**Background**
A builder of packaging and assembly machines wants to drive its horizontal axes directly, because belts stretch and need resetting. It needs a flat iron-core linear motor kit with a position sensor, to fit between the machine's own rails. The builder buys 2,000 kits a year on a yearly tender. The kit is middle-priced: it competes on cost, but stopped machines cost more.

**Goals**
- 200 N continuous force, 600 N peak in bursts of 3 s, and 4 m/s, with a 20 kg payload carried by the rails.
- A stroke of at least 230 mm from a fixed part no longer than 600 mm. Longer axes must use the same parts.
- Continuous force with the carriage plate at 40 °C, and a signal if the winding overheats.
- A position sensor that can be replaced without replacing the motor.

**Constraints**
- Room: up to 65 mm from bed to carriage plate, and 110 mm between the rails, centred on the fixed part.
- The rails hold the plate's height within 0.1 mm and can take a magnetic pull of 1.5 kN.
- Moving part of the kit: at most 3.5 kg.
- Bed: M6 threads in two rows 65 mm apart, at a pitch of 64 mm. Holes may be added.
- Carriage plate: M5 screws from above, in two rows 36 mm apart at a pitch of 75 mm for the motor, and on an 18 mm square for the sensor. Where these patterns lie is open.
- Drive: 320 V DC link, 4 A rms continuous, 16 A rms in bursts; a 24 V temperature input that trips when its circuit opens; a 5 V sensor supply and a sine and cosine input of 1 V peak to peak about 2.5 V.
- Dust and oil mist, 5 to 40 °C; sensor to IP54.
- Insulation to IEC 60034-1, tested at 1,500 V; exposed metal earthed.

---

**What the axis asks for**

The rails carry the payload, so the kit has two loads: thrust along the travel, up to 600 N, and the pull of the magnets on the iron core, which is there even without current. The pull must stay under 1.5 kN, and I size the joints for that figure.

Longer axes must use the same parts, so the fixed part should repeat with the bed's holes. I put the magnets in the fixed track and the winding in the moving forcer. The other way round, a longer axis would need more winding and switching. A pole pitch of 16 mm puts four poles in each 64 mm of bed and 32 in a track of 512 mm, an even number, so the poles keep alternating across a joint. Each track is made 511.7 long, so that neighbours seat on their dowels without touching.

**Teeth against poles**

I take nine teeth over ten poles, which gives a tooth pitch of 17.78 mm. Three neighbouring coils make a phase, the middle one reversed, with a winding factor of 0.945. The alternative is three teeth to four poles. Nine such teeth take 192 mm in place of 160, which cuts the stroke to 229 mm, and the factor drops to 0.866. As chosen, the forcer is 192 long and the sensor box 58.6, with 0.5 between them, which leaves 512 − 251.1 = 261 mm of stroke.

The teeth are straight and 8 wide, so wound bobbins push on from below. Winding in place on shoed teeth would fill the slots worse and be slow at nine coils a motor. A wider tooth at each end, with a curved tip, softens the cogging.

The magnets are NdFeB blocks of 47 x 13 x 4.5. Above them lie 1.3 of resin and 0.5 of air, and the tooth tips are flush with the forcer's underside, so the flux crosses 1.8 mm. That gives about 1.3 T x 4.5 / 6.3 = 0.9 T. Over nine tips of 8 x 47 this pulls roughly 0.32 N/mm² x 3,384 mm² = 1.1 kN.

**Copper, current and heat**

Each coil has 120 turns of 0.71 mm wire, four layers of 30. I estimate 56 N per ampere rms, so 200 N takes 3.6 A. With 100 turns it would take 4.3 A, more than the drive gives. More turns would cost voltage: the back-EMF between two leads already peaks at 56/3 x √6 = 46 V per m/s, or 183 V at 4 m/s. Peak force takes about 14 A, since the teeth saturate.

A phase holds 360 turns of 130 mm, 47 m of wire, or 2.0 ohms cold. Hot, the loss is 3 x 3.6² x 2.8 = 110 W. It leaves through a land on the forcer's top into the carriage plate. Only 1.8 mm of resin lies there over the core, which costs about 23 K at 1 W/mK. I estimate 70 K in all from copper to plate, so 110 °C on a 40 °C plate. Three thermal switches in series, one on the middle coil of each phase, open at 145 °C, since a burst can take a hot winding to 135 °C. They vary by some 5 K, so all that lies by the copper must bear 150 °C. Bobbins and resin are of thermal class 155, the coils' circuit board is of an FR4 that softens only at 170 °C, and the power cable's cores are insulated with FEP.

The room would allow slots 6 mm deeper. That adds about 0.4 kg of steel, copper and resin and uses up the mass limit, so I stop at a core 42.1 high and a total height of 58.7.

**Holding a laminated core by six screws**

The core is 92 sheets of 0.5 mm electrical steel, stamped and bonded to 47 mm. An M5 thread cut into it would lie between the sheets and split them. Instead three mild steel bars sit in T-slots in the yoke, each with two threads. Round each thread a boss 9 across rises through the resin to the plate, so the screws clamp steel and no resin. The threads are blind, or resin would fill them. One laser seam ties each bar to all sheets. It carries thrust at 600 N / (3 x 47 x 0.8 mm²) = 5 N/mm², and the earth connection too.

The insulation is a glass-filled phenolic bobbin under each coil, as nylon would age at the heat that the switches allow, and a folded liner of aramid card, 0.18 thick, along each long side. Lined coils stand 0.4 apart. Each bobbin holds two pins, and one circuit board over all 18 makes the series links and the star. The alternative, hand-joined wires, puts eighteen coil ends in a crowded space.

The forcer is cast in thermoset resin, under vacuum so that it fills the winding. A screwed housing would leave air round the coils and block the heat. The body is 84 wide. The board and the 10 mm power cable need that width on the left; on the right it is mostly solid resin, which I accept to keep the body symmetrical.

**The track**

The back iron is mild steel, 80 x 8.5. Flux alone would need less: half a magnet's flux puts 0.9 x 6.5 / 8.5 = 0.7 T in it. The M6 heads set the thickness, with bores 6.5 deep over a floor of 2. Turned end for end, a track would have its poles reversed, so I add two dowels to the bed under one ledge only. Low ribs milled on the iron space the magnets, and a cast cover 50 wide seals them between the screw rows.

**Reading position from the motor's own magnets**

A separate scale would be far more accurate, but somebody must lay and align it on every axis. The track already carries a 32 mm period, so I read that with two Hall elements 8 mm apart. In the forcer's resin they would sit in the coils' field and heat and couldn't be replaced, so they get a box of their own at the forcer's cable end. Its board hangs about 10 mm above the magnets, where the harmonics have died away and the field is nearly a pure sine.

The box stands 5 mm right of centre, because with the box centred its cup would run 3 mm into the power cable; now it clears the cable by 2. The lid is milled aluminium, left bare to earth itself on the plate. The cup is die-cast aluminium, which screens the board. The price is eddy currents in its 2 mm floor: I estimate a drag of 1.8 N per m/s and a signal lag of 0.09 mm per m/s. A plastic cup would avoid both but leave the board open to the noise of the drive.

The sensor cable runs straight through a rubber sleeve into a channel in the lid. A steel bar closes to 5.2 on the folded-back braid, 6.3 across, and so holds the cable and earths its screen.

**Putting it together**

Magnets are bonded to the iron and the cover is cast over them. The sheets are stacked, the bars slid in, the tie bolts tightened and the bars welded. Then come bobbins, switches, board, power cable and earth lug, and the resin. In the box, cable, clip, posts and board go onto the lid, the gains are trimmed, and the cup closes it. The box's four screws enter from the top, under the carriage plate, so it must come off the plate before it can be opened.

**Check against the brief**

- **Force:** 200 N at 3.6 A and 600 N at 14 A are within the drive's 4 and 16 A by estimate; to be tested. So is the winding's 110 °C on a 40 °C plate, 35 K below the switches.
- **Bursts:** 3 s at 14 A puts 4.9 kJ into 0.51 kg of copper, about 25 K. Straight after a long run at 200 N on a 40 °C plate that makes 110 + 25 = 135 °C. Switches for 120 °C would trip there; those for 145 °C open at 145 − 5 = 140 °C at the earliest. So the target isn't shown: the 5 K to spare hang on my estimate of 70 K, and the 110 W leave out the iron's loss. Both have to be worked out, and a burst must be tried on a winding already hot from 200 N. The power cable's jacket is good for only 125 °C. It ends 4 mm short of the coils, and its heat is to be measured in the same trial.
- **Speed:** the voltage suffices for 4 m/s at rated current, where back-EMF and resistance take 183 + 25 = 208 V of 320. At 14 A they take 279 V and the inductance also takes its share, so that has to be worked out, then tested. On one track with 20 kg, 600 N reaches only about 2.6 m/s before braking must begin. 4 m/s needs a longer axis.
- **Stroke and length:** met, 261 mm (at least 230) on 511.7 mm (at most 600). More tracks lengthen it.
- **Room:** met, 58.7 high of 65. The widest point is the sensor cable's bend, 50 from the centre against 55. Its radius is 19, about three diameters, and the cable is one rated for that; a radius of 4.5 would be too tight for a 6 mm cable. The width just has room, but the bend starts right at the lid's rubber sleeve, so the IP54 test must be made with the cable bent.
- **Pull:** about 1.1 kN, to be tested. With the plate 0.1 low, 0.4 of the air gap is left, before the parts' own tolerances, which have yet to be added up.
- **Moving mass:** about 3.1 kg by estimate; to be weighed.
- **Bed and plate connections:** met, with M6 holes at 65 x 64, and M5 threads at 36 x 75 and on an 18 mm square. The sensor's lid stands 0.5 off the forcer's end, which the stroke can spare; butted together, the two would leave the plate's holes no tolerance.
- **Drive connections:** the leads suit its inputs; the sensor's signal level is to be tested from 5 to 40 °C. The Hall elements and their amplifier aren't in the model yet.
- **Overheating signal and replaceable sensor:** met. The switches open the 24 V circuit by 150 °C, and the box has its own screws and cable.
- **Insulation and IP54:** to be tested. Only about 1.3 mm of the box's gasket is squeezed between cup and lid, which is narrow; if it leaks, the cup's wall must be thicker there.
- **Earthing:** met by layout: the forcer by its power cable, the box through the plate, the track through the bed's screws; each bar's path is measured before casting.
- **Price:** not costed; that needs quotes for 2,000 kits a year before the tender.

Two other weak spots remain. The sensor's lag, some 0.36 mm at 4 m/s, suits handling and not precision work, unless the drive corrects it; the builder must be asked what accuracy it needs. And the tooth tips are bare steel at the air gap, which oil mist tolerates but standing damp would rust; they need a thin varnish, still to be specified.

design.py (build123d, millimetres) builds the pieces and their assembly, and ends with product, the parts list, where each made piece names the folder of its shop programs. Part 1 of 2:

FILE: design.py
"""Flat iron-core linear motor: magnet track, potted forcer and Hall sensor box. X runs across the track, Y along it."""
import math

from build123d import *


UP = (Align.CENTER, Align.CENTER, Align.MIN)
DOWN = (Align.CENTER, Align.CENTER, Align.MAX)
PITCH = {3: 0.5, 4: 0.7, 5: 0.8}  # metric coarse threads
TAP_DRILL = {3: 2.5, 4: 3.3, 5: 4.2}
DRILL_POINT = 140
LEAD_IN = 0.3  # chamfer at the mouths of holes
RESIN_DRAFT = 0.5  # degrees, on the sides of both resin bodies
SKIN, LAND_SKIN = 1.3, 1.8  # resin over the magnets, and over the core

# Magnet track
POLE_PITCH = 16
POLES = 32
TRACK_L = POLES * POLE_PITCH
END_PLAY = 0.15  # both ends stand back from the pitch of the tracks, so that these lie end to end on their dowels
IRON_L = TRACK_L - 2 * END_PLAY
TRACK_W, IRON_T = 80, 8.5
STRIP_W = 50
MAGNET_L, MAGNET_W, MAGNET_T = 47, 13, 4.5
RIB_W, RIB_H = 2.8, 0.5  # ribs that space the magnets
TRACK_H = IRON_T + MAGNET_T + SKIN
BED_ROWS, BED_PITCH = 65, 64
BED_BORE = 11
BED_HOLE, BED_BORE_DEPTH = 6.6, 6.5  # for ISO 4762 M6 screws
BED_HOLES = [(side * BED_ROWS / 2, (k + 0.5) * BED_PITCH) for side in (-1, 1) for k in range(TRACK_L // BED_PITCH)]
DOWEL_HOLE, DOWEL_DEPTH = 5.1, 5  # they slip over the bed's two ISO 8734 dowels of 5
DOWELS = [(-BED_ROWS / 2, y) for y in (BED_PITCH, TRACK_L - BED_PITCH)]  # under one ledge only: a track turned end for end, with its poles reversed, doesn't seat
MAGNET_Y = [(k + 0.5) * POLE_PITCH for k in range(POLES)]
RIB_Y = [k * POLE_PITCH for k in range(1, POLES)]

# Sensor box, about the middle of the lid's top
LID_W, LID_L, LID_T = 66, 58.6, 16
LID_EDGE = 0.2
BOX_H = 42
BOX_GAP = 2.4  # cup to track
LID_PLAY = 0.5  # lid to forcer, for the tolerance of the carriage plate's holes
BOX_X = 5  # off the track's middle, so that the power cable passes the cup
MOUNT_M = 5  # ISO metric thread for the carriage plate's screws, in lid and forcer
LID_SQUARE = 18
LID_THREAD, LID_DRILL = 7.5, 10
CORNER_X, CORNER_Y = 50, 45
CORNER_M, CORNER_BORE, CORNER_BORE_DEPTH = 3, 6.5, 4
CORNER_HOLE, CORNER_SCREW_L = 3.4, 20
GASKET_W, GASKET_T, GASKET_BLEND, WINDOW_BLEND, GASKET_PLAY = 3, 2, 1, 0.5, 0.1
STOP_H, STOP_W, STOP_R = 1.3, 1.1, 2.1  # a lip round the gasket's seat, wider at the screws, meets the lid when the sponge is squeezed by a third
CUP_W, CUP_L, CUP_R, CUP_FOOT_R = 60, 55, 5, 2
CUP_X = -1  # cup, corner screws and board stand off the lid's middle, toward the cable
CUP_H = BOX_H - LID_T
CUP_DRAFT = 1.5
CUP_WALL, CUP_FLOOR, CUP_CORE_DRAFT = 2.5, 2, 2
BOSS_R, BOSS_BLEND, FLOOR_BLEND = 3.5, 2.2, 1
BOSS_THREAD, BOSS_DRILL = 9.5, 11.5
POST_X, POST_Y, POST_L = 37, 34, 18
POST_M, POST_AF, POST_STUD, POST_THREAD, POST_DRILL = 3, 5.5, 6, 7, 9
BOARD_W, BOARD_L, BOARD_T, BOARD_R, BOARD_HOLE = 45, 42, 1.6, 5.5, 3.2
BOARD_SCREW_L = 6
BOARD_Z = -LID_T - POST_L
HALL_SPACING = POLE_PITCH / 2  # a quarter of the signal period
LID_MOUNTS = [(i * LID_SQUARE / 2, j * LID_SQUARE / 2) for i, j in ((-1, -1), (1, -1), (1, 1), (-1, 1))]
CORNERS = [(i * CORNER_X / 2, j * CORNER_Y / 2) for i, j in ((-1, -1), (1, -1), (1, 1), (-1, 1))]
POSTS = [(i * POST_X / 2, j * POST_Y / 2) for i, j in ((-1, -1), (1, -1), (1, 1), (-1, 1))]
LID_CORNERS = [(CUP_X + x, y) for x, y in CORNERS]
LID_POSTS = [(CUP_X + x, y) for x, y in POSTS]

# Sensor cable, its seal, clip and plug
SENSOR_D, SENSOR_BORE, SIGNAL_D = 6, 3.2, 1
SENSOR_Y, SENSOR_Z = -1.6, -11.5
SENSOR_OUT, SENSOR_STUB, SENSOR_STRIPPED, SENSOR_BEND = 19, 25, 14, 19  # a stub of the 1 m flying lead; its bend starts at the lid's side
CABLE_HOLE, SLEEVE_SEAT, SLEEVE_L = 6.4, 7.3, 3.5
SLEEVE_ID, SLEEVE_OD = 5.8, 7.5
SCREEN_D, SCREEN_L = 6.3, 12  # the braid, folded back over the jacket
WELL_X, WELL_L, WELL_W, WELL_R = -11, 31, 7, 3  # a straight channel in the lid's underside, so that the jacket needn't bend
WELL_DEPTH = LID_T + SENSOR_Z + SENSOR_D / 2
CLIP_X, CLIP_W, CLIP_L, CLIP_T, CLIP_R, CLIP_PLAY = -16, 10, 23, 2, 3, 0.3
CLIP_GAP = 5.2  # what the clip leaves of the channel's depth, once it is down on its seat
CLIP_M, CLIP_HOLE, CLIP_SPAN, CLIP_SCREW_L, CLIP_THREAD, CLIP_DRILL = 3, 3.4, 15, 8, 7, 8.5
CLIP_SCREWS = [(CLIP_X, SENSOR_Y + side * CLIP_SPAN / 2) for side in (-1, 1)]
CLIP_SEAT = WELL_DEPTH - LID_T - CLIP_GAP
JACKET_END = CLIP_X + SCREEN_L / 2
SOCKET_X, SOCKET_Y = -1.5, -14  # at the board's front edge, with its mouth outward
SIGNAL_BEND, LOOP_Y = 3.2, 13  # the cores' service loop lets the plug come out past the lid's edge
PINS, PIN_PITCH, PIN_D, PIN_L, PIN_HOLE, PIN_BACK = 6, 1.25, 0.4, 2.3, 0.5, 1.05  # Molex PicoBlade 53048 and 51021
SOCKET_L, SOCKET_W, SOCKET_H, SOCKET_WALL, SOCKET_FLOOR = 9.25, 3.5, 5.5, 0.5, 2.5
PLUG_H, KEY_W, PLUG_PLAY, PLUG_GRIP = 4.5, 0.6, 0.03, 0.03  # its friction lock is the grip across
PIN_X = [(k - (PINS - 1) / 2) * PIN_PITCH for k in range(PINS)]
BOARD_PINS = [(CUP_X - SOCKET_X - x, SOCKET_Y) for x in PIN_X]  # the board hangs turned over
SOCKET_AT = Location((SOCKET_X, SOCKET_Y + PIN_BACK, BOARD_Z + SOCKET_W / 2), (90, 0, 0))
PLUG_AT = SOCKET_AT * Location((0, 0, SOCKET_FLOOR))
# Signal, colour and angle in the jacket of the core on pins 1 to 6; each two are a twisted pair, drawn straight
SIGNALS = [("GND", "blue", 255), ("+5V", "red", 195), ("COS+", "grey", 315), ("COS-", "pink", 15), ("SIN-", "green", 135), ("SIN+", "yellow", 75)]

# Forcer, about the middle of its underside
AIR_GAP = 0.5
FORCER_L, FORCER_W = 192, 84
FORCER_H = BOX_H + BOX_GAP - AIR_GAP
LAND_W, LAND_H, SHOULDER_R = 50, 5.7, 2.5
END_STEP = 0.3  # beyond the core the resin stays clear of the carriage plate
MOUNT_ROWS, MOUNT_PITCH = 36, 75
SEAT_D = 9  # round each thread a steel boss comes flush with the land, so that the screws clamp no resin
MOUNT_THREAD, MOUNT_DRILL = 6.5, 8  # blind, so that no resin gets in
FORCER_Y = 263  # place on the track
CORE_L = 185
CORE_H = FORCER_H - LAND_SKIN
CORE_W = 47  # the stack is bonded to this width within 0.3, with a sheet more or less if the coil of steel asks for it
SHEETS, SHEET_T, SHEET_R = 92, 0.5, 0.3  # the other 2% are coating and bonding varnish
SHEET_PITCH = (CORE_W - SHEET_T) / (SHEETS - 1)
TEETH, POLES_SPANNED = 9, 10
TOOTH_PITCH = POLES_SPANNED * POLE_PITCH / TEETH
TOOTH_W, SLOT_DEPTH, END_SLOT = 8, 29.5, 5
TIP_LIFT, TIP_RISE, TIP_RUN, TIP_R = 1.5, 3.5, 6.5, 16  # curved end teeth against cogging
BAR_W, BAR_H, BAR_NECK, BAR_FOOT, BAR_R, BAR_LEAD_IN = 14, 8.2, 10, 4, 0.5, 0.5
BAR_NECK_PLAY, BAR_FOOT_PLAY = 0.1, 0.3
TIE_M, TIE_L, TIE_HOLE, TIE_Y, TIE_Z = 4, 55, 4.3, 86.5, 32
TOOTH_Y = [(k - (TEETH - 1) / 2) * TOOTH_PITCH for k in range(TEETH)]
EARTH_M, EARTH_L, EARTH_HOLE, EARTH_Y, EARTH_Z = 4, 12, 3.4, TIE_Y, 23  # the earth screw's thread lies in the far end tooth's bare steel
END_TOOTH = TOOTH_Y[-1] + TOOTH_W / 2 + END_SLOT
BAR_Y = [-MOUNT_PITCH, 0, MOUNT_PITCH]
MOUNTS = [(side * MOUNT_ROWS / 2, y) for y in BAR_Y for side in (-1, 1)]
SLOT_EDGES = [-END_TOOTH, *(y + side * TOOTH_W / 2 for y in TOOTH_Y for side in (-1, 1)), END_TOOTH]
SLOTS = list(zip(SLOT_EDGES[::2], SLOT_EDGES[1::2]))

# Winding
BOBBIN_H, BOBBIN_DRAFT, BOBBIN_BLEND = 27.3, 0.55, 0.3
STACK_PLAY, TOOTH_PLAY = 1, 0.3  # in the bobbin's bore
GATE_SCAR_W, GATE_SCAR_H = 3, 0.2  # on the lower flange's rim
TUBE_L, TUBE_W, TUBE_R = 50.6, 10.4, 1
FLANGE_ROOT, FLANGE_RIM = 1.2, 1.1
LAYERS, LAYER_TURNS, WIRE_D = 4, 30, 0.8  # 0.71 mm wire, at its thickest over the enamel
WIRE_BUILD, WRAP_T = LAYERS * WIRE_D, 0.1  # layer on layer, without nesting; tape holds the last one
COIL_BUILD = WIRE_BUILD + WRAP_T
COIL_L, COIL_W, COIL_R = TUBE_L + 2 * COIL_BUILD, TUBE_W + 2 * COIL_BUILD, TUBE_R + COIL_BUILD
LINER_T, LINER_CUFF, LINER_L = 0.18, 3, 53  # lined coils stand 0.4 apart, which lets their long sides bow
BOBBIN_Z = SLOT_DEPTH - LINER_T - BOBBIN_H
BLOCK_X, BLOCK_W, BLOCK_H, BLOCK_R, LEAD_SLOT = -24.3, 9.6, 2.6, 0.8, 2.6  # the terminal block on the upper flange
LEDGE_H = 4.2  # its inner wall screens the wire's ends from the yoke, and carries the winding board
TERMINAL_D, TERMINAL_L, TERMINAL_GRIP, TERMINAL_DEPTH = 1.2, 7, 0.05, 2.7
TERMINAL_X, TERMINAL_SPAN = -27.1, 6
TERMINALS = [(TERMINAL_X, y + side * TERMINAL_SPAN / 2) for y in TOOTH_Y for side in (-1, 1)]  # start and finish of each coil
TERMINAL_Z = BOBBIN_Z + BOBBIN_H + BLOCK_H - TERMINAL_DEPTH
LINKS_X, LINKS_W, LINKS_L, LINKS_R = -32, 16, 156, 1  # the winding board
LINKS_Z = BOBBIN_Z + BOBBIN_H + LEDGE_H
TERMINAL_HOLE, FEED_HOLE = 1.5, 1.6
POWER_D, POWER_X, POWER_Z, POWER_STUB = 10, -33, 15, 150
POWER_POTTED = 12
POWER_END = -FORCER_L / 2 + POWER_POTTED
FERRULE_AF, FERRULE_BORE, FERRULE_L, FERRULE_BACK = 11.6, 9.4, 7, 1.5  # crimped onto jacket and screen, it anchors them in the resin
FEEDS = [(POWER_X, y) for _, y in TERMINALS[::6]]  # where U, V and W enter the winding board
POWER_CORE_D, THERMAL_D = 2, 1  # 1 mm2 and 0.14 mm2
POWER_RING = 2.9  # the power cores' circle in the jacket
LEAD_BEND, LEAD_STRAIGHT, LEAD_JOG = 3.5, 4, 14  # bend radius in diameters; straight run out of the jacket; run of a change of lane
SWITCH_T, SWITCH_L, SWITCH_W, SWITCH_LEADS = 4, 15, 7, 2.4
RETURN_Z, EARTH_LANE_Z = 8.5, 4.8  # where the switches' return and the earth core lie beside the coils
LUG_D, LUG_HOLE, LUG_T, LUG_NECK, LUG_BARREL, LUG_BARREL_L = 8, 4.3, 1, 6.2, 3.6, 4.8
SWITCHES = [(-(COIL_L + SWITCH_T) / 2, y, POWER_Z + SWITCH_LEADS / 2) for y in TOOTH_Y[1::3]]  # on the middle coil of each phase

# Standard parts
CAP_HEAD = {3: (5.5, 3, 2.5), 4: (7, 4, 3)}  # ISO 4762: head diameter, height, key
NUT_AF, NUT_H = 7, 3.2  # ISO 4032 M4

FORCER_AT = Location((0, FORCER_Y, TRACK_H + AIR_GAP))
BOX_AT = Location((BOX_X, FORCER_Y - (FORCER_L + LID_L) / 2 - LID_PLAY, TRACK_H + BOX_GAP + BOX_H))
TRAVEL = [-(FORCER_Y - FORCER_L / 2 - LID_PLAY - LID_L), TRACK_L - FORCER_Y - FORCER_L / 2]


def slope(degrees):
    return math.tan(math.radians(degrees))


def tapped_hole(m, thread, drill):
    """A blind tapped hole down from z = 0, with its lead-in and the drill's point."""
    r, core = m / 2, TAP_DRILL[m] / 2
    with BuildPart() as hole:
        with BuildSketch(Plane.XZ):
            Polygon((0, 0), (0, -drill - core / slope(DRILL_POINT / 2)), (core, -drill), (core, -thread), (r, -thread), (r, -LEAD_IN), (r + LEAD_IN, 0), align=None)
        revolve(axis=Axis.Z)
    return hole.part


# ---------------------------------------------------------------- magnet track

def make_back_iron():
    r = DOWEL_HOLE / 2
    with BuildPart() as dowel_hole:
        with BuildSketch(Plane.XZ):
            Polygon((0, 0), (r + LEAD_IN, 0), (r, LEAD_IN), (r, DOWEL_DEPTH), (0, DOWEL_DEPTH + r / slope(DRILL_POINT / 2)), align=None)
        revolve(axis=Axis.Z)
    with BuildPart() as iron:
        with Locations((0, TRACK_L / 2)):
            Box(TRACK_W, IRON_L, IRON_T, align=UP)
        with BuildSketch(Plane.XY.offset(IRON_T)):
            with Locations([(0, y) for y in RIB_Y]):
                Rectangle(MAGNET_L, RIB_W)
        extrude(amount=RIB_H)
        with Locations([(x, y, IRON_T) for x, y in BED_HOLES]):
            CounterBoreHole(BED_HOLE / 2, BED_BORE / 2, BED_BORE_DEPTH)
        with Locations(*DOWELS):
            add(dowel_hole.part, mode=Mode.SUBTRACT)
    return iron.part


def make_magnet():
    """North is +z; every second one lies turned over."""
    with BuildPart() as magnet:
        Box(MAGNET_L, MAGNET_W, MAGNET_T)
    return magnet.part


def magnet_row():
    """Magnets and ribs as the cover's resin meets them, above the back iron's face."""
    with BuildPart() as row:
        with Locations([(0, y) for y in MAGNET_Y]):
            Box(MAGNET_L, MAGNET_W, MAGNET_T, align=UP)
        with Locations([(0, y) for y in RIB_Y]):
            Box(MAGNET_L, POLE_PITCH - MAGNET_W, RIB_H, align=UP)
    return row.part


def cover_form():
    with BuildPart() as form:
        with BuildSketch():
            with Locations((0, TRACK_L / 2)):
                Rectangle(STRIP_W, IRON_L)
        extrude(amount=TRACK_H - IRON_T, taper=RESIN_DRAFT)
    return form.part


def make_track_cover():
    form, row = cover_form(), magnet_row()
    with BuildPart() as cover:
        add(form)
        add(row, mode=Mode.SUBTRACT)
    return cover.part


# ---------------------------------------------------------------- forcer

def comb():
    """The core's outline: yoke, nine straight teeth and two curved end teeth. X is the travel, Y is up."""
    with BuildSketch() as outline:
        Rectangle(CORE_L, CORE_H, align=(Align.CENTER, Align.MIN))
        for left, right in SLOTS:
            with Locations((left, 0)):
                Rectangle(right - left, SLOT_DEPTH, align=(Align.MIN, Align.MIN), mode=Mode.SUBTRACT)
        for side in (-1, 1):
            root, knee, end = side * END_TOOTH, side * (CORE_L / 2 - TIP_RUN), side * CORE_L / 2
            Polygon(*[(root, 0), (end, 0), (end, TIP_LIFT + TIP_RISE), (knee, TIP_LIFT), (root, TIP_LIFT)][::side], align=None, mode=Mode.SUBTRACT)
        fillet([v for v in outline.vertices() if math.isclose(abs(v.X), CORE_L / 2 - TIP_RUN)], TIP_R)
        fillet([v for v in outline.vertices() if math.isclose(v.Y, SLOT_DEPTH)], SHEET_R)
    return outline.sketch


def make_lamination():
    outline = comb()
    with BuildPart() as sheet:
        with BuildSketch() as blank:
            add(outline)
            with Locations([(y, CORE_H) for y in BAR_Y]):  # T-slots for the thread bars
                Rectangle(BAR_NECK + 2 * BAR_NECK_PLAY, BAR_H, align=(Align.CENTER, Align.MAX), mode=Mode.SUBTRACT)
                with Locations((0, BAR_FOOT - BAR_H)):
                    Rectangle(BAR_W + 2 * BAR_FOOT_PLAY, BAR_FOOT + BAR_FOOT_PLAY, align=(Align.CENTER, Align.MAX), mode=Mode.SUBTRACT)
            fillet([v for v in blank.vertices() if TIE_Z < v.Y < CORE_H - SHEET_R], SHEET_R)
            with Locations((-TIE_Y, TIE_Z), (TIE_Y, TIE_Z)):
                Circle(TIE_HOLE / 2, mode=Mode.SUBTRACT)
            with Locations((EARTH_Y, EARTH_Z)):
                Circle(EARTH_HOLE / 2, mode=Mode.SUBTRACT)
        extrude(amount=SHEET_T)
    return sheet.part


def make_thread_bar():
    hole, seats = tapped_hole(MOUNT_M, MOUNT_THREAD, MOUNT_DRILL), [(side * MOUNT_ROWS / 2, 0) for side in (-1, 1)]
    with BuildPart() as bar:
        with BuildSketch(Plane.YZ) as foot:
            Rectangle(BAR_W, BAR_FOOT, align=(Align.CENTER, Align.MIN))
            fillet(foot.vertices().group_by(Axis.Y)[0], BAR_R)
        extrude(amount=CORE_W / 2, both=True)
        with BuildSketch(Plane.XY.offset(BAR_FOOT)) as neck:
            Rectangle(CORE_W, BAR_NECK)
            chamfer(neck.vertices(), BAR_LEAD_IN)
        extrude(amount=BAR_H - BAR_FOOT)
        with BuildSketch(Plane.XY.offset(BAR_H)):
            with Locations(*seats):
                Circle(SEAT_D / 2)
        extrude(amount=LAND_SKIN)
        with Locations([(x, y, BAR_H + LAND_SKIN) for x, y in seats]):
            add(hole, mode=Mode.SUBTRACT)
    return bar.part


def lead_slot():
    """Start and finish of the coil leave by this slot in the upper flange, and cross no turn."""
    with BuildPart() as slot:
        with BuildSketch(Plane.XY.offset(BOBBIN_H - FLANGE_ROOT - BOBBIN_BLEND)):
            with Locations((-TUBE_L / 2, 0)):
                Rectangle(2 * COIL_BUILD, LEAD_SLOT, align=(Align.MAX, Align.CENTER))
        extrude(amount=FLANGE_ROOT + BOBBIN_BLEND + LEDGE_H, taper=-BOBBIN_DRAFT)
    return slot.part


def make_bobbin():
    x, y, slot = TUBE_L / 2, TUBE_W / 2, lead_slot()
    crown = y * slope(2 * BOBBIN_DRAFT)
    with BuildPart() as bobbin:
        with BuildSketch(Plane.XY, Plane.XY.offset(BOBBIN_H - FLANGE_RIM)):
            Rectangle(COIL_L, COIL_W)
        extrude(amount=FLANGE_RIM)
        with BuildSketch() as tube:  # its ends are crowned, as draft for the slides
            Polygon((x, 0), (x - crown, y), (crown - x, y), (-x, 0), (crown - x, -y), (x - crown, -y), align=None)
            fillet([v for v in tube.vertices() if abs(v.Y) > TUBE_R], TUBE_R)
            fillet([v for v in tube.vertices() if abs(v.Y) < TUBE_R], TUBE_W)
        extrude(amount=BOBBIN_H)
        fillet([e for face in bobbin.faces().filter_by(Plane.XY) for root in face.inner_wires() for e in root.edges()], BOBBIN_BLEND)
        with BuildSketch(Plane.YZ):  # both flanges thicken toward the middle, likewise
            Polygon((-COIL_W / 2, FLANGE_RIM), (COIL_W / 2, FLANGE_RIM), (0, FLANGE_ROOT), align=None)
            Polygon((COIL_W / 2, BOBBIN_H - FLANGE_RIM), (-COIL_W / 2, BOBBIN_H - FLANGE_RIM), (0, BOBBIN_H - FLANGE_ROOT), align=None)
        extrude(amount=COIL_L / 2, both=True)
        with BuildSketch():
            RectangleRounded(COIL_L, COIL_W, COIL_R)
        extrude(amount=BOBBIN_H, mode=Mode.INTERSECT)
        with BuildSketch(Plane.YZ):  # the flanges' long edges are rounded for the slot liners
            with Locations((0, BOBBIN_H / 2)):
                RectangleRounded(COIL_W, BOBBIN_H, LINER_T)
        extrude(amount=COIL_L, both=True, mode=Mode.INTERSECT)
        with BuildSketch(Plane.XY.offset(BOBBIN_H)):  # terminal block
            with Locations((BLOCK_X, 0)):
                RectangleRounded(COIL_L / 2 + BLOCK_X, BLOCK_W, BLOCK_R, align=(Align.MAX, Align.CENTER))
        extrude(amount=LEDGE_H, taper=BOBBIN_DRAFT)
        with Locations((-x, 0, BOBBIN_H + BLOCK_H)):
            Box(COIL_BUILD, BLOCK_W, LEDGE_H, align=(Align.MAX, Align.CENTER, Align.MIN), mode=Mode.SUBTRACT)
        add(slot, mode=Mode.SUBTRACT)
        with Locations([(TERMINAL_X, side * TERMINAL_SPAN / 2, BOBBIN_H + BLOCK_H) for side in (-1, 1)]):
            Hole((TERMINAL_D - TERMINAL_GRIP) / 2, TERMINAL_DEPTH)
        with BuildSketch(Plane.XY.offset(BOBBIN_H / 2)):  # the bore widens toward both ends
            RectangleRounded(CORE_W + STACK_PLAY, TOOTH_W + TOOTH_PLAY, BOBBIN_BLEND)
        extrude(amount=BOBBIN_H / 2, both=True, taper=-BOBBIN_DRAFT, mode=Mode.SUBTRACT)
    return bobbin.part


def make_coil():
    with BuildPart() as coil:
        with BuildSketch(Plane.XY.offset(FLANGE_ROOT)):
            RectangleRounded(COIL_L - 2 * WRAP_T, COIL_W - 2 * WRAP_T, COIL_R - WRAP_T)
            RectangleRounded(TUBE_L, TUBE_W, TUBE_R, mode=Mode.SUBTRACT)
        extrude(amount=BOBBIN_H - 2 * FLANGE_ROOT)
        fillet([e for end in coil.faces().filter_by(Plane.XY) for e in end.inner_wires()[0].edges()], BOBBIN_BLEND)
    return coil.part


def make_coil_wrap():
    with BuildPart() as wrap:
        with BuildSketch(Plane.XY.offset(FLANGE_ROOT)):
            RectangleRounded(COIL_L, COIL_W, COIL_R)
            RectangleRounded(COIL_L - 2 * WRAP_T, COIL_W - 2 * WRAP_T, COIL_R - WRAP_T, mode=Mode.SUBTRACT)
        extrude(amount=BOBBIN_H - 2 * FLANGE_ROOT)
    return wrap.part


def make_slot_liner():
    """It covers a coil's long side, and its cuffs lap both flanges."""
    with BuildPart() as liner:
        with BuildSketch(Plane.YZ):
            with Locations((0, BOBBIN_H / 2)):
                RectangleRounded(COIL_W + 2 * LINER_T, BOBBIN_H + 2 * LINER_T, 2 * LINER_T)
                RectangleRounded(COIL_W, BOBBIN_H, LINER_T, mode=Mode.SUBTRACT)
        extrude(amount=LINER_L / 2, both=True)
        split(bisect_by=Plane.XZ.offset(LINER_CUFF - COIL_W / 2), keep=Keep.BOTTOM)
    return liner.part


def make_terminal_pin():
    with BuildPart() as pin:
        Cylinder(TERMINAL_D / 2, TERMINAL_L, align=UP)
        chamfer(pin.edges().filter_by(GeomType.CIRCLE), LEAD_IN)
    return pin.part


def make_winding_board():
    """Its tracks put each phase's three coils in series, the middle one reversed, and join the phases in a star."""
    with BuildPart() as board:
        with BuildSketch():
            RectangleRounded(LINKS_W, LINKS_L, LINKS_R)
            with Locations([(x - LINKS_X, y) for x, y in TERMINALS]):
                Circle(TERMINAL_HOLE / 2, mode=Mode.SUBTRACT)
            with Locations([(x - LINKS_X, y) for x, y in FEEDS]):
                Circle(FEED_HOLE / 2, mode=Mode.SUBTRACT)
        extrude(amount=BOARD_T)
    return board.part


def make_power_cable():
    with BuildPart() as cable:
        with BuildSketch(Plane.XZ):
            Circle(POWER_D / 2)
        extrude(amount=POWER_STUB + POWER_POTTED)
    return cable.part


def make_cable_ferrule():
    with BuildPart() as ferrule:
        with BuildSketch(Plane.XZ.offset(FERRULE_BACK)):
            RegularPolygon(FERRULE_AF / 2, 6, major_radius=False, rotation=30)
            Circle(FERRULE_BORE / 2, mode=Mode.SUBTRACT)
        extrude(amount=FERRULE_L)
    return ferrule.part


def make_thermal_switch():
    with BuildPart() as switch:
        with BuildSketch(Plane.XZ):
            RectangleRounded(SWITCH_T, SWITCH_W, SWITCH_T / 4)
        extrude(amount=SWITCH_L / 2, both=True)
    return switch.part


def make_earth_lug():
    with BuildPart() as lug:
        with BuildSketch():
            Circle(LUG_D / 2)
            Rectangle(LUG_NECK + LUG_BARREL_L, LUG_BARREL, align=(Align.MIN, Align.CENTER))
            Circle(LUG_HOLE / 2, mode=Mode.SUBTRACT)
        extrude(amount=LUG_T)
        with BuildSketch(Plane.YZ.offset(LUG_NECK)):
            with Locations((0, LUG_BARREL / 2)):
                RectangleRounded(LUG_BARREL, LUG_BARREL, LUG_T)
                Circle(POWER_CORE_D / 2, mode=Mode.SUBTRACT)
        extrude(amount=LUG_BARREL_L)
    return lug.part


# Places in the forcer
SHEET_AT = [Location(Plane.YZ.offset(k * SHEET_PITCH - CORE_W / 2)) for k in range(SHEETS)]
BAR_AT = [Location((0, y, CORE_H - BAR_H)) for y in BAR_Y]
BOBBIN_AT = [Location((0, y, BOBBIN_Z)) for y in TOOTH_Y]
LINER_AT = [place * Location((0, 0, 0), (0, 0, turn)) for place in BOBBIN_AT for turn in (0, 180)]
TERMINAL_AT = [Location((x, y, TERMINAL_Z)) for x, y in TERMINALS]
TIE_AT = [Location((-CORE_W / 2, y, TIE_Z), (0, -90, 0)) for y in (-TIE_Y, TIE_Y)]
NUT_AT = [Location((CORE_W / 2, y, TIE_Z), (0, 90, 0)) for y in (-TIE_Y, TIE_Y)]
LUG_AT = Location(Plane((-CORE_W / 2, EARTH_Y, EARTH_Z), x_dir=(0, 0, -1), z_dir=(-1, 0, 0)))
EARTH_AT = LUG_AT * Location((0, 0, LUG_T))
POWER_AT = Location((POWER_X, POWER_END, POWER_Z))


def lead(d, finish, *points):
    """Diameter, finish and path of a wire."""
    with BuildLine() as path:
        if len(points) > 2:
            FilletPolyline(*points, radius=LEAD_BEND * d)
        else:
            Line(*points)
    return d, finish, path.wire()


def coil_ends():
    """Start and finish of each coil rise through the bobbin's slot, and are wrapped and soldered on their pins."""
    low, high = BOBBIN_Z + BOBBIN_H - FLANGE_ROOT, BOBBIN_Z + BOBBIN_H + (BLOCK_H + LEDGE_H) / 2
    first, last = -(TUBE_L + WIRE_D) / 2, -(TUBE_L - WIRE_D) / 2 - WIRE_BUILD
    return [lead(WIRE_D, "copper", (x, y, low), (x, y, high), (TERMINAL_X, y + side * TERMINAL_SPAN / 2, high)) for y in TOOTH_Y for x, side in ((first, -1), (last, 1))]


def power_cores():
    """The power cable's cores inside the forcer."""
    def from_jacket(angle):
        return POWER_X + POWER_RING * math.cos(math.radians(angle)), POWER_END, POWER_Z + POWER_RING * math.sin(math.radians(angle))

    # U, V and W, up through the winding board
    cores = []
    for (x, y), angle, colour in zip(FEEDS, (90, 150, 210), ("brown", "black", "grey")):
        lane, _, z = from_jacket(angle)
        jog = [] if math.isclose(lane, x) else [(lane, y - LEAD_JOG, z)]
        cores.append(lead(POWER_CORE_D, colour + " plastic", from_jacket(angle), *jog, (x, y, z), (x, y, LINKS_Z + BOARD_T)))
    # Earth, under the switches to the lug
    x, y, z = from_jacket(270)
    barrel, bend = -(CORE_W + LUG_BARREL) / 2, y + LEAD_STRAIGHT
    cores.append(lead(POWER_CORE_D, "#9acd32 plastic", (x, y, z), (x, bend, z), (x, bend + LEAD_JOG, EARTH_LANE_Z), (x, EARTH_Y - LEAD_JOG, EARTH_LANE_Z),
                      (barrel, EARTH_Y, EARTH_LANE_Z), (barrel, EARTH_Y, EARTH_Z - LUG_NECK)))
    # The white pair, through the three thermal switches in series and back; it is soldered to their tags and sleeved
    x, last, z = SWITCHES[-1]
    tags = [POWER_END, *(y + side * SWITCH_L / 2 for _, y, _ in SWITCHES for side in (-1, 1))]
    cores += [lead(THERMAL_D, "white plastic", (x, a, z), (x, b, z)) for a, b in zip(tags[::2], tags[1::2])]
    turn = last + SWITCH_L / 2 + LEAD_STRAIGHT
    cores.append(lead(THERMAL_D, "white plastic", (x, tags[-1], z), (x, turn, z), (x, turn, RETURN_Z), (x, bend + LEAD_JOG, RETURN_Z), (x, bend, z - SWITCH_LEADS), (x, POWER_END, z - SWITCH_LEADS)))
    return cores


def wound_core():
    """All that stands in the forcer's mould, as the resin meets it."""
    outline, cores, cable, ferrule, switch, lug = comb(), power_cores(), make_power_cable(), make_cable_ferrule(), make_thermal_switch(), make_earth_lug()
    head_d, head_h, _ = CAP_HEAD[TIE_M]
    with BuildPart() as core:
        with BuildSketch(Plane.YZ):
            add(outline)
        extrude(amount=CORE_W / 2, both=True)
        with Locations([(x, y, FORCER_H) for x, y in MOUNTS]):
            Cylinder(SEAT_D / 2, LAND_SKIN, align=DOWN)
        with BuildSketch(*BOBBIN_AT):
            RectangleRounded(COIL_L, COIL_W, COIL_R)
        extrude(amount=BOBBIN_H)
        # Under vacuum the resin also fills the winding and the slits round liners, bars and terminals; that isn't drawn
        with Locations((0, 0, SLOT_DEPTH)):
            Box(LINER_L, 2 * END_TOOTH, BOBBIN_H + 2 * LINER_T, align=DOWN)
        with Locations([(-CORE_W / 2, y, LINKS_Z) for y in TOOTH_Y]):
            Box((COIL_L - CORE_W) / 2, BLOCK_W, LEDGE_H, align=(Align.MAX, Align.CENTER, Align.MAX))
        with Locations((LINKS_X - LINKS_W / 2, 0, LINKS_Z)):
            Box(LINKS_W + SKIN, LINKS_L, BOARD_T, align=(Align.MIN, Align.CENTER, Align.MIN))
        with Locations(*TERMINAL_AT):
            Cylinder(TERMINAL_D / 2, TERMINAL_L, align=UP)
        with Locations([(COIL_L / 2, y, BOBBIN_Z) for y in TOOTH_Y]):
            Box(2 * GATE_SCAR_H, GATE_SCAR_W + GATE_SCAR_H, FLANGE_ROOT, align=UP)
        with Locations(*TIE_AT):
            Cylinder(head_d / 2, head_h, align=UP)
            Cylinder(TIE_M / 2, TIE_L + PITCH[TIE_M], align=DOWN)  # a bolt at the long end of its tolerance
        with BuildSketch(*NUT_AT):
            RegularPolygon(NUT_AF / 2, 6, major_radius=False)
        extrude(amount=NUT_H)
        add([POWER_AT * cable, POWER_AT * ferrule, LUG_AT * lug, *(Location(place) * switch for place in SWITCHES)])
        with Locations(*SWITCHES):  # their bed of glue
            Box(SWITCH_T + WIRE_BUILD, SWITCH_L, SWITCH_W, align=(Align.MIN, Align.CENTER, Align.CENTER))
        with Locations(LUG_AT):
            Cylinder(LUG_D / 2, LUG_T, align=UP)
        with Locations(EARTH_AT):
            Cylinder(CAP_HEAD[EARTH_M][0] / 2, CAP_HEAD[EARTH_M][1], align=UP)
        for d, _, path in cores:
            with BuildSketch(Plane(path @ 0, z_dir=path % 0)):
                Circle(d / 2)
            sweep(path=path)
    return core.part


def forcer_form():
    shoulder = FORCER_H - LAND_H
    side, land = FORCER_W / 2 - shoulder * slope(RESIN_DRAFT), LAND_W / 2 - LAND_H * slope(RESIN_DRAFT)
    with BuildPart() as form:
        with BuildSketch(Plane.XZ) as section:
            Polygon((0, 0), (FORCER_W / 2, 0), (side, shoulder), (LAND_W / 2, shoulder), (land, FORCER_H), (0, FORCER_H), align=None)
            fillet([v for v in section.vertices() if math.isclose(v.X, side)], SHOULDER_R)
            mirror(about=Plane.YZ)
        extrude(amount=FORCER_L / 2, both=True)
        with BuildSketch(Plane.XY.offset(FORCER_H)):
            Rectangle(FORCER_W, FORCER_L)
            Rectangle(FORCER_W, CORE_L, mode=Mode.SUBTRACT)
        extrude(amount=-END_STEP, mode=Mode.SUBTRACT)
    return form.part


def make_forcer_body():
    form, core = forcer_form(), wound_core()
    with BuildPart() as body:
        add(form)
        add(core, mode=Mode.SUBTRACT)
    return body.part


# ---------------------------------------------------------------- sensor box

def make_sensor_lid():
    mount, post, clip = tapped_hole(MOUNT_M, LID_THREAD, LID_DRILL), tapped_hole(POST_M, POST_THREAD, POST_DRILL), tapped_hole(CLIP_M, CLIP_THREAD, CLIP_DRILL)
    with BuildPart() as lid:
        Box(LID_W, LID_L, LID_T, align=DOWN)
        chamfer(lid.edges().group_by(Axis.Z)[0] + lid.edges().group_by(Axis.Z)[-1], LID_EDGE)
        with Locations(*LID_CORNERS):
            CounterBoreHole(CORNER_HOLE / 2, CORNER_BORE / 2, CORNER_BORE_DEPTH)
        with Locations(*LID_MOUNTS):
            add(mount, mode=Mode.SUBTRACT)
        with Locations([(x, y, -LID_T) for x, y in LID_POSTS]):
            add(post, rotation=(180, 0, 0), mode=Mode.SUBTRACT)
        with BuildSketch(Plane.XY.offset(-LID_T)):  # the clip's seat
            with Locations((CLIP_X, SENSOR_Y)):
                RectangleRounded(CLIP_W + 2 * CLIP_PLAY, CLIP_L + 2 * CLIP_PLAY, CLIP_R)
        extrude(amount=LID_T + CLIP_SEAT, mode=Mode.SUBTRACT)
        with Locations([(x, y, CLIP_SEAT) for x, y in CLIP_SCREWS]):
            add(clip, rotation=(180, 0, 0), mode=Mode.SUBTRACT)
        with BuildSketch(Plane.XY.offset(-LID_T)):
            with Locations((WELL_X, SENSOR_Y)):
                RectangleRounded(WELL_L, WELL_W, WELL_R)
        extrude(amount=WELL_DEPTH, mode=Mode.SUBTRACT)
        with Locations(Location((-LID_W / 2, SENSOR_Y, SENSOR_Z), (0, -90, 0))):
            CounterBoreHole(CABLE_HOLE / 2, SLEEVE_SEAT / 2, SLEEVE_L, depth=(LID_W - WELL_L) / 2 + WELL_X + WELL_R)
    return lid.part


def corner_fields(r):
    """The box's four corners, each reaching r inward of its screw."""
    with BuildSketch() as fields:
        for x, y in CORNERS:
            with Locations((x + math.copysign(CUP_R, x), y + math.copysign(CUP_R, y))):
                RectangleRounded(2 * (CUP_R + r), 2 * (CUP_R + r), r)
    return fields.sketch


def seat_edge(inset, blend=GASKET_BLEND):
    """The outline of the gasket's seat, or a line so far inside it."""
    notches, x, y = corner_fields(STOP_R + inset), CUP_W / 2 - STOP_W - inset, CUP_L / 2 - STOP_W - inset
    with BuildSketch() as edge:
        Rectangle(2 * x, 2 * y)
        add(notches, mode=Mode.SUBTRACT)
        fillet([v for v in edge.vertices() if math.isclose(abs(v.X), x) or math.isclose(abs(v.Y), y)], blend)
    return edge.sketch


def cup_casting():
    """The cup before its bosses are drilled. Its rim is z = 0."""
    seat = seat_edge(0)
    with BuildPart() as cup:
        with BuildSketch():
            RectangleRounded(CUP_W, CUP_L, CUP_R)
        extrude(amount=-CUP_H, taper=CUP_DRAFT)
        fillet(cup.faces().sort_by(Axis.Z)[0].edges(), CUP_FOOT_R)
        with BuildSketch() as room:
            boss_x, boss_y = CORNER_X / 2 - BOSS_R, CORNER_Y / 2 - BOSS_R
            Rectangle(CUP_W - 2 * CUP_WALL, 2 * boss_y)
            Rectangle(2 * boss_x, CUP_L - 2 * CUP_WALL)
            fillet([v for v in room.vertices() if math.isclose(abs(v.X), boss_x) != math.isclose(abs(v.Y), boss_y)], BOSS_BLEND)
            fillet([v for v in room.vertices() if math.isclose(abs(v.X), boss_x) and math.isclose(abs(v.Y), boss_y)], BOSS_R)
        extrude(amount=CUP_FLOOR - CUP_H, taper=CUP_CORE_DRAFT, mode=Mode.SUBTRACT)
        fillet(cup.faces().filter_by(Plane.XY).sort_by(Axis.Z)[1].edges(), FLOOR_BLEND)
        with BuildSketch():
            add(seat)
        extrude(amount=-STOP_H, mode=Mode.SUBTRACT)
    return cup.part


def make_sensor_cup():
    casting, hole = cup_casting(), tapped_hole(CORNER_M, BOSS_THREAD, BOSS_DRILL)
    with BuildPart() as cup:
        add(casting)
        with Locations(*CORNERS):
            add(hole, mode=Mode.SUBTRACT)
    return cup.part


def make_gasket():
    """It passes inside the corner screws, so that their holes stay outside the seal."""
    outline, window = seat_edge(GASKET_PLAY), seat_edge(GASKET_PLAY + GASKET_W, WINDOW_BLEND)
    with BuildPart() as gasket:
        with BuildSketch():
            add(outline)
            add(window, mode=Mode.SUBTRACT)
        extrude(amount=GASKET_T)
    return gasket.part


def make_sensor_board():
    """Its parts' side, +z here, faces the track; the socket stands on the other side."""
    with BuildPart() as board:
        with BuildSketch():
            RectangleRounded(BOARD_W, BOARD_L, BOARD_R)
            with Locations(*POSTS):
                Circle(BOARD_HOLE / 2, mode=Mode.SUBTRACT)
            with Locations(*BOARD_PINS):
                Circle(PIN_HOLE / 2, mode=Mode.SUBTRACT)
        extrude(amount=BOARD_T)
    return board.part


def make_socket():
    """Its mouth is +z, and its pins leave by the side that lies on the board."""
    with BuildPart() as socket:
        Box(SOCKET_L, SOCKET_W, SOCKET_H, align=UP)
        with Locations((0, 0, SOCKET_FLOOR)):
            Box(SOCKET_L - 2 * SOCKET_WALL, SOCKET_W - 2 * SOCKET_WALL, SOCKET_H, align=UP, mode=Mode.SUBTRACT)
            with Locations((PIN_X[0], SOCKET_W / 2), (PIN_X[-1], SOCKET_W / 2)):  # keyways
                Box(KEY_W, 2 * SOCKET_WALL, SOCKET_H, align=UP, mode=Mode.SUBTRACT)
        with BuildSketch(Plane.XZ.offset(SOCKET_W / 2)):
            with Locations([(x, PIN_BACK) for x in PIN_X]):
                Circle(PIN_D / 2)
        extrude(amount=PIN_L)
    return socket.part


def make_plug():
    with BuildPart() as plug:
        Box(SOCKET_L - 2 * (SOCKET_WALL + PLUG_PLAY), SOCKET_W - 2 * SOCKET_WALL + PLUG_GRIP, PLUG_H, align=UP)
        with Locations((PIN_X[0], 0), (PIN_X[-1], 0)):  # keys
            Box(KEY_W - 2 * PLUG_PLAY, SOCKET_W / 2, PLUG_H, align=(Align.CENTER, Align.MIN, Align.MIN))
        with Locations([(x, 0, PLUG_H) for x in PIN_X]):
            Hole(SIGNAL_D / 2 + PLUG_PLAY, SIGNAL_D)
    return plug.part


def sensor_run(across=0.0, up=0.0):
    """The path of the sensor cable from its cut end to behind the clip, or of a core that lies off its middle."""
    x, y, z = -LID_W / 2 - SENSOR_OUT + across, SENSOR_Y - across, SENSOR_Z + up
    with BuildLine() as path:
        FilletPolyline((x, SENSOR_Y - SENSOR_STUB, z), (x, y, z), (JACKET_END, y, z), radius=SENSOR_BEND - across)
    return path.wire()


def make_sensor_cable():
    path = sensor_run()
    with BuildPart() as jacket:
        with BuildSketch(Plane(path @ 0, z_dir=path % 0)):
            Circle(SENSOR_D / 2)
            Circle(SENSOR_BORE / 2, mode=Mode.SUBTRACT)
        sweep(path=path)
        with BuildSketch(Plane(path @ 1, z_dir=path % 1)):
            Circle(SCREEN_D / 2)
            Circle(SENSOR_BORE / 2, mode=Mode.SUBTRACT)
        extrude(amount=-SCREEN_L)
    return jacket.part


def sensor_cores():
    """Diameter, finish and path of each core, from its stripped end through the service loop to its place in the plug."""
    cores, ring = [], (SENSOR_BORE - SIGNAL_D) / 2 - PLUG_PLAY
    _, back, low = (PLUG_AT * Location((0, 0, PLUG_H))).position
    front, step = back - SIGNAL_BEND - SIGNAL_D / 4, 2 * SIGNAL_BEND + SIGNAL_D / 10
    for (_, colour, angle), pin in zip(SIGNALS, PIN_X):
        run = sensor_run(ring * math.cos(math.radians(angle)), ring * math.sin(math.radians(angle)))
        x, (_, y, z) = SOCKET_X + pin, run @ 1
        with BuildLine() as path:
            Line(run @ 0 - Vector(0, SENSOR_STRIPPED, 0), run @ 0)
            add(run)
            FilletPolyline(run @ 1, (x, y, z), (x, y, low + 2 * step), (x, LOOP_Y, low + 2 * step), (x, LOOP_Y, low + step), (x, front, low + step), (x, front, low), (x, back + SIGNAL_D, low), radius=SIGNAL_BEND)
        cores.append((SIGNAL_D, colour + " plastic", path.wire()))
    return cores


def make_cable_sleeve():
    with BuildPart() as sleeve:
        with BuildSketch():
            Circle(SLEEVE_OD / 2)
            Circle(SLEEVE_ID / 2, mode=Mode.SUBTRACT)
        extrude(amount=SLEEVE_L)
    return sleeve.part


def make_cable_clip():
    """A bar across the channel: it squeezes the jacket by a sixth, and presses the screen onto the lid's bare metal."""
    with BuildPart() as clip:
        with BuildSketch():
            RectangleRounded(CLIP_W, CLIP_L, CLIP_R)
            with Locations((0, -CLIP_SPAN / 2), (0, CLIP_SPAN / 2)):
                Circle(CLIP_HOLE / 2, mode=Mode.SUBTRACT)
        extrude(amount=CLIP_T)
    return clip.part


# ---------------------------------------------------------------- standard parts

def socket_screw(m, length, head, rounding):
    d, h, key = head
    with BuildPart() as screw:
        Cylinder(d / 2, h, align=UP)
        fillet(screw.edges().sort_by(Axis.Z)[-1], rounding * h)
        Cylinder(m / 2, length, align=DOWN)
        chamfer(screw.edges().sort_by(Axis.Z)[0], 0.6 * PITCH[m])
        with BuildSketch(Plane.XY.offset(h)):
            RegularPolygon(key / 2, 6, major_radius=False)
        extrude(amount=-0.55 * h, mode=Mode.SUBTRACT)
    return screw.part


def make_lid_screw():
    return socket_screw(CORNER_M, CORNER_SCREW_L, CAP_HEAD[CORNER_M], 0.1)


def make_board_screw():
    return socket_screw(POST_M, BOARD_SCREW_L, CAP_HEAD[POST_M], 0.1)


def make_clip_screw():
    return socket_screw(CLIP_M, CLIP_SCREW_L, CAP_HEAD[CLIP_M], 0.1)


def make_tie_bolt():
    return socket_screw(TIE_M, TIE_L, CAP_HEAD[TIE_M], 0.1)


def make_earth_screw():
    return socket_screw(EARTH_M, EARTH_L, CAP_HEAD[EARTH_M], 0.1)


def make_tie_nut():
    with BuildPart() as nut:
        with BuildSketch():
            RegularPolygon(NUT_AF / 2, 6, major_radius=False)
            Circle(TIE_M / 2, mode=Mode.SUBTRACT)
        extrude(amount=NUT_H)
    return nut.part


def make_board_post():
    with BuildPart() as post:
        with BuildSketch():
            RegularPolygon(POST_AF / 2, 6, major_radius=False)
        extrude(amount=POST_L)
        Cylinder(POST_M / 2, POST_STUD, align=DOWN)
        chamfer(post.edges().sort_by(Axis.Z)[0], 0.6 * PITCH[POST_M])
        with Locations((0, 0, POST_L)):
            Hole(POST_M / 2, POST_STUD)
    return post.part


def hanging(x, y, z):
    """A place in the box for a piece that is put on from below."""
    return BOX_AT * Location((x, y, z), (0, 180, 0))


def cable(at, d, finish, path):
    """A wire on the moving body, by points along each stretch of its path."""
    points = []
    for edge in (at * path).order_edges():
        steps = 2 if edge.geom_type == GeomType.LINE else 4
        points += [(edge @ (k / steps), edge % (k / steps)) for k in range(bool(points), steps + 1)]
    return {"d": d, "finish": finish, "through": [["forcer", [round(v, 3) for v in p], [round(v, 4) for v in way]] for p, way in points]}


def copies(name, count):
    return [f"{name}-{k + 1}" for k in range(count)]


def thread(m, start, end, male=False, cutting=False):
    return {"male": male, "d": m, "pitch": -PITCH[m] if cutting else PITCH[m], "from": list(start), "to": list(end)}

if __name__ == "__main__":
    magnet, lamination, bar, bobbin, coil, wrap = make_magnet(), make_lamination(), make_thread_bar(), make_bobbin(), make_coil(), make_coil_wrap()
    liner, terminal, switch, clip_screw = make_slot_liner(), make_terminal_pin(), make_thermal_switch(), make_clip_screw()
    tie_bolt, tie_nut, post, board_screw, lid_screw = make_tie_bolt(), make_tie_nut(), make_board_post(), make_board_screw(), make_lid_screw()
    assembly = Compound(children=[
        Location((0, 0, 0)) * make_back_iron(),  # Back iron-1
        *[Location((0, y, IRON_T + MAGNET_T / 2), (0, 180 * (k % 2), 0)) * magnet for k, y in enumerate(MAGNET_Y)],  # Magnet
        Location((0, 0, IRON_T)) * make_track_cover(),  # Track cover-1
        *[FORCER_AT * place * lamination for place in SHEET_AT],  # Lamination
        *[FORCER_AT * place * bar for place in BAR_AT],  # Thread bar
        *[FORCER_AT * place * tie_bolt for place in TIE_AT],  # Tie bolt
        *[FORCER_AT * place * tie_nut for place in NUT_AT],  # Tie nut
        FORCER_AT * LUG_AT * make_earth_lug(),  # Earth lug-1
        FORCER_AT * EARTH_AT * make_earth_screw(),  # Earth screw-1
        *[FORCER_AT * place * bobbin for place in BOBBIN_AT],  # Bobbin
        *[FORCER_AT * place * coil for place in BOBBIN_AT],  # Coil
        *[FORCER_AT * place * wrap for place in BOBBIN_AT],  # Coil wrap
        *[FORCER_AT * place * liner for place in LINER_AT],  # Slot liner
        *[FORCER_AT * place * terminal for place in TERMINAL_AT],  # Terminal pin
        FORCER_AT * Location((LINKS_X, 0, LINKS_Z)) * make_winding_board(),  # Winding board-1
        *[FORCER_AT * Location(place) * switch for place in SWITCHES],  # Thermal switch
        FORCER_AT * POWER_AT * make_power_cable(),  # Power cable-1
        FORCER_AT * POWER_AT * make_cable_ferrule(),  # Cable ferrule-1
        FORCER_AT * make_forcer_body(),  # Forcer body-1
        BOX_AT * make_sensor_lid(),  # Sensor lid-1
        BOX_AT * Location((-LID_W / 2, SENSOR_Y, SENSOR_Z), (0, 90, 0)) * make_cable_sleeve(),  # Cable sleeve-1
        BOX_AT * make_sensor_cable(),  # Sensor cable-1
        hanging(CLIP_X, SENSOR_Y, CLIP_SEAT) * make_cable_clip(),  # Cable clip-1
        *[hanging(x, y, CLIP_SEAT - CLIP_T) * clip_screw for x, y in CLIP_SCREWS],  # Clip screw
        *[hanging(x, y, -LID_T) * post for x, y in LID_POSTS],  # Board post
        hanging(CUP_X, 0, BOARD_Z) * make_sensor_board(),  # Sensor board-1
        BOX_AT * SOCKET_AT * make_socket(),  # Socket-1
        BOX_AT * PLUG_AT * make_plug(),  # Plug-1
        *[hanging(x, y, BOARD_Z - BOARD_T) * board_screw for x, y in LID_POSTS],  # Board screw
        BOX_AT * Location((CUP_X, 0, -LID_T - GASKET_T)) * make_gasket(),  # Gasket-1
        BOX_AT * Location((CUP_X, 0, -LID_T)) * make_sensor_cup(),  # Sensor cup-1
        *[BOX_AT * Location((x, y, -CORNER_BORE_DEPTH)) * lid_screw for x, y in LID_CORNERS],  # Lid screw
    ])

    magnets, sheets = copies("Magnet", POLES), copies("Lamination", SHEETS)
    bars, bobbins, coils, wraps = copies("Thread bar", len(BAR_Y)), copies("Bobbin", TEETH), copies("Coil", TEETH), copies("Coil wrap", TEETH)
    liners, terminals, switches = copies("Slot liner", len(LINER_AT)), copies("Terminal pin", len(TERMINALS)), copies("Thermal switch", len(SWITCHES))
    ties, nuts, clip_screws = copies("Tie bolt", 2), copies("Tie nut", 2), copies("Clip screw", 2)
    posts, board_screws, lid_screws = copies("Board post", 4), copies("Board screw", 4), copies("Lid screw", 4)
    potted = [*sheets, *bars, *ties, *nuts, "Earth lug-1", "Earth screw-1", *bobbins, *coils, *wraps, *liners, *terminals, "Winding board-1", *switches, "Power cable-1", "Cable ferrule-1"]
    box = ["Sensor lid-1", "Cable sleeve-1", "Sensor cable-1", "Cable clip-1", *clip_screws, *posts, "Sensor board-1", "Socket-1", "Plug-1", *board_screws, "Gasket-1", "Sensor cup-1", *lid_screws]
    stainless = {"material": "stainless steel 304", "finish": "stainless steel"}
    top = FORCER_AT * Location((0, 0, FORCER_H))

    product = {
        "name": "Flat iron-core linear motor with Hall sensor box",
        "yearly": 2000,
        "part_of": "machine axis, whose profile rails and carriage plate carry forcer and sensor box",
        "stands": False,
        "mounted": ["Back iron-1"],
        "pieces": {
            "Back iron": {"folder": "back_iron", "material": "mild steel S235", "finish": "blackened steel"},
            "Magnet": {"bought": "NdFeB block magnet N42SH 47 x 13 x 4.5, poles on its large faces", "material": "NdFeB", "finish": "nickel", "grams": 20.6},
            "Track cover": {"folder": "track_cover", "material": "bakelite", "finish": "#2b2b2b plastic"},
            "Forcer body": {"folder": "forcer_body", "material": "bakelite", "finish": "#00004e plastic"},  # casting resin of thermal class 155
            "Lamination": {"folder": "lamination", "material": "electrical steel M400-50A", "finish": "steel"},
            "Thread bar": {"folder": "thread_bar", "material": "mild steel S235", "finish": "#00004e steel",  # blued cold, after welding
                           "threads": [thread(MOUNT_M, (side * MOUNT_ROWS / 2, 0, BAR_H + LAND_SKIN), (side * MOUNT_ROWS / 2, 0, BAR_H + LAND_SKIN - MOUNT_THREAD)) for side in (-1, 1)]},
            "Tie bolt": {"bought": f"ISO4762 M{TIE_M}x{TIE_L}"},
            "Tie nut": {"bought": f"ISO4032 M{TIE_M}"},
            "Earth lug": {"bought": "bare crimp ring terminal 1 mm2, M4", "material": "copper, tinned", "finish": "tin", "grams": 0.6},
            "Earth screw": {"bought": f"socket cap screw M{EARTH_M} x {EARTH_L}, class 8.8, zinc plated", "material": "steel", "finish": "zinc steel", "grams": 2,
                            "threads": [thread(EARTH_M, (0, 0, 0), (0, 0, -EARTH_L), male=True, cutting=True)]},
            "Bobbin": {"folder": "bobbin", "material": "bakelite", "finish": "#4a3426 plastic"},  # glass-filled phenolic, V0, thermal class 155
            "Coil": {"bought": f"solderable enamelled copper winding wire 0.71 mm, grade 2, class 180, {LAYERS * LAYER_TURNS} turns", "material": "copper", "finish": "copper", "grams": 57},
            "Coil wrap": {"bought": "polyimide insulating tape 25 x 0.05 mm, class H, two turns", "material": "polyimide", "finish": "#c8781e plastic", "grams": 0.5},
            "Slot liner": {"folder": "slot_liner", "material": "card", "finish": "#efe6c4 plastic", "flexible": True},
            "Terminal pin": {"bought": f"coil former pin {TERMINAL_D} x {TERMINAL_L}, knurled, tinned brass", "material": "brass", "finish": "tin", "grams": 0.07},
            "Winding board": {"folder": "winding_board", "material": "FR4", "finish": "green plastic"},  # a grade with its glass transition at 170 C
            "Thermal switch": {"bought": "bimetal winding thermostat 145 C, opens when hot, 24 V 1 A, sleeved for 2.5 kV, a solder tag at each end", "material": "steel", "finish": "white plastic", "grams": 1.5},
            # Drawn solid: its cores start at the inner end, and its screen is folded back under the ferrule and joined to the earth core there
            "Power cable": {"bought": "shielded servo cable 4G1 + 2 x 0.14 mm2, 600 V, FEP cores for 180 C, PUR jacket for 125 C", "material": "TPU", "finish": "#00004e rubber", "grams": 21},
            "Cable ferrule": {"bought": "crimp ferrule for 10 mm screened cable, 7 long, closed to a hexagon", "material": "copper, tinned", "finish": "tin", "grams": 2.5},
            "Sensor lid": {"folder": "sensor_lid", "material": "aluminium 6061-T6", "finish": "aluminium"},
            "Sensor cup": {"folder": "sensor_cup", "material": "aluminium A380", "finish": "#9a9c9e aluminium"},
            "Gasket": {"folder": "gasket", "material": "foam", "finish": "black rubber"},
            "Lid screw": {"bought": f"ISO4762 M{CORNER_M}x{CORNER_SCREW_L}", **stainless},
            "Sensor board": {"folder": "sensor_board", "material": "FR4", "finish": "green plastic"},
            "Board post": {"bought": "male-female hexagon standoff M3 x 18 + 6, 5.5 across flats, brass", "material": "brass", "finish": "brass", "grams": 4,
                           "threads": [thread(POST_M, (0, 0, 0), (0, 0, -POST_STUD), male=True), thread(POST_M, (0, 0, POST_L), (0, 0, POST_L - POST_STUD))]},
            "Board screw": {"bought": f"ISO4762 M{POST_M}x{BOARD_SCREW_L}", **stainless},
            "Socket": {"bought": "PicoBlade right-angle header 53048-0610, 6 ways, 1 A", "material": "PA6", "finish": "#efe9d8 plastic", "grams": 0.2},
            "Plug": {"bought": "PicoBlade crimp plug 51021-0600, 6 ways, 1 A", "material": "PBT", "finish": "white plastic", "grams": 0.2},
            "Sensor cable": {"bought": "shielded PUR sensor cable 3 x 2 x 0.14 mm2, twisted pairs in a tinned copper braid, rated for a bend radius of 18", "material": "TPU", "finish": "#00b400 rubber", "grams": 3},
            "Cable sleeve": {"bought": "rubber sleeve grommet for 6 mm cable, NBR", "material": "rubber NBR", "finish": "black rubber", "grams": 0.1},
            "Cable clip": {"folder": "cable_clip", **stainless},
            "Clip screw": {"bought": f"ISO4762 M{CLIP_M}x{CLIP_SCREW_L}", **stainless},
        },
        # Forcer and box move as one only through the host's carriage plate
        "bodies": {"track": ["Back iron-1", *magnets, "Track cover-1"], "forcer": ["Forcer body-1", *potted, *box]},
        "joins": [
            *[[name, "Back iron-1", "glue"] for name in magnets],
            *[["Track cover-1", name, "overmould"] for name in ["Back iron-1", *magnets]],
            *[[a, b, "glue"] for a, b in zip(sheets, sheets[1:])],  # bonding varnish
            # A laser seam, 0.8 wide and deep, runs along one flank of each bar's neck, across the back of all sheets. It is laid when the tie bolts are tight,
            # in a jig that keeps the bosses within the forcer's height over the teeth
            *[[a, b, "weld"] for a in bars for b in sheets],
            *[[name, sheets[SHEETS // 2], "glue"] for name in bobbins],
            *[[a, b, "linked"] for a, b in zip(coils, bobbins)],
            *[[a, b, "glue"] for a, b in zip(wraps, coils)],  # the tape's own adhesive
            *[[name, wraps[k // 2], "glue"] for k, name in enumerate(liners)],
            *[[name, bobbins[k // 2], "press"] for k, name in enumerate(terminals)],
            *[[name, "Winding board-1", "solder"] for name in terminals],
            *[[a, b, "glue"] for a, b in zip(switches, wraps[1::3])],
            ["Cable ferrule-1", "Power cable-1", "crimp"],
            *[["Forcer body-1", name, "overmould"] for name in potted],
            ["Cable sleeve-1", "Sensor lid-1", "press"],
            ["Cable sleeve-1", "Sensor cable-1", "press"],  # the seal; a pull on the cable goes into the screwed clip behind it
            ["Gasket-1", "Sensor cup-1", "glue"],
            ["Socket-1", "Sensor board-1", "solder"],
            ["Plug-1", "Socket-1", "press"],  # the connector's own friction lock
            # The box's screws and posts also take a medium thread-locker, which a key undoes
        ],
        # The rails that hold the air gap, and the buffers at the range's ends, are the host's; the forcer touches nothing of the kit
        "joints": [{"name": "travel", "type": "slide", "on": "track", "moves": "forcer", "at": list(FORCER_AT.position), "axis": [0, 1, 0], "range": TRAVEL, "hosted": True}],
        # Nine coils of 120 turns over ten poles give 56 N per ampere: 3.6 A rated; the teeth saturate, so the peak takes 14 A, for 3 s
        "drives": [{"joint": "travel", "by": ["Magnet-17", "Coil-5"], "rated": 200, "peak": 600, "speed": 4000, "brake": False}],
        "tools": [{"on": "Forcer body-1", "at": list(top.position), "payload_kg": 20}],
        # Motor rail: the host's servo drive, 320 V DC link, 3.6 A rms rated and 14 A peak, by the power cable's cores U, V, W (1 mm2)
        #   to the winding board, and through three coils in series to its star track. The drive limits the current and has the fuses.
        # Earth: the power cable's green-yellow core, by lug and earth screw to the first sheets, and by the welded seams to all others and to the thread bars.
        #   The track is earthed through the host's bed screws
        # Thermal switches, one on each phase, in series: the drive's 24 V, 10 mA temperature input, by the power cable's white pair.
        # Sensor rail: the drive's encoder supply, 5 V, 30 mA, by the sensor cable's red and blue pair to plug, socket and board;
        #   sine (yellow, green) and cosine (grey, pink) go back to its 1 Vpp input, each as a twisted pair.
        # Screen: the sensor cable's braid, clamped onto the bare lid by the cable clip; cup and carriage plate bear on the lid.
        # The kit has no brake; stop button and safe torque off act on the drive, which cuts U, V and W.
        "cables": [*(cable(FORCER_AT, *wire) for wire in [*power_cores(), *coil_ends()]), *(cable(BOX_AT, *core) for core in sensor_cores())],
        "order": [
            {"put": ["Back iron-1"]},
            {"put": magnets, "from": [0, 0, 1], "travel": 20},
            {"put": ["Track cover-1"], "from": [0, 0, 1], "travel": 20},
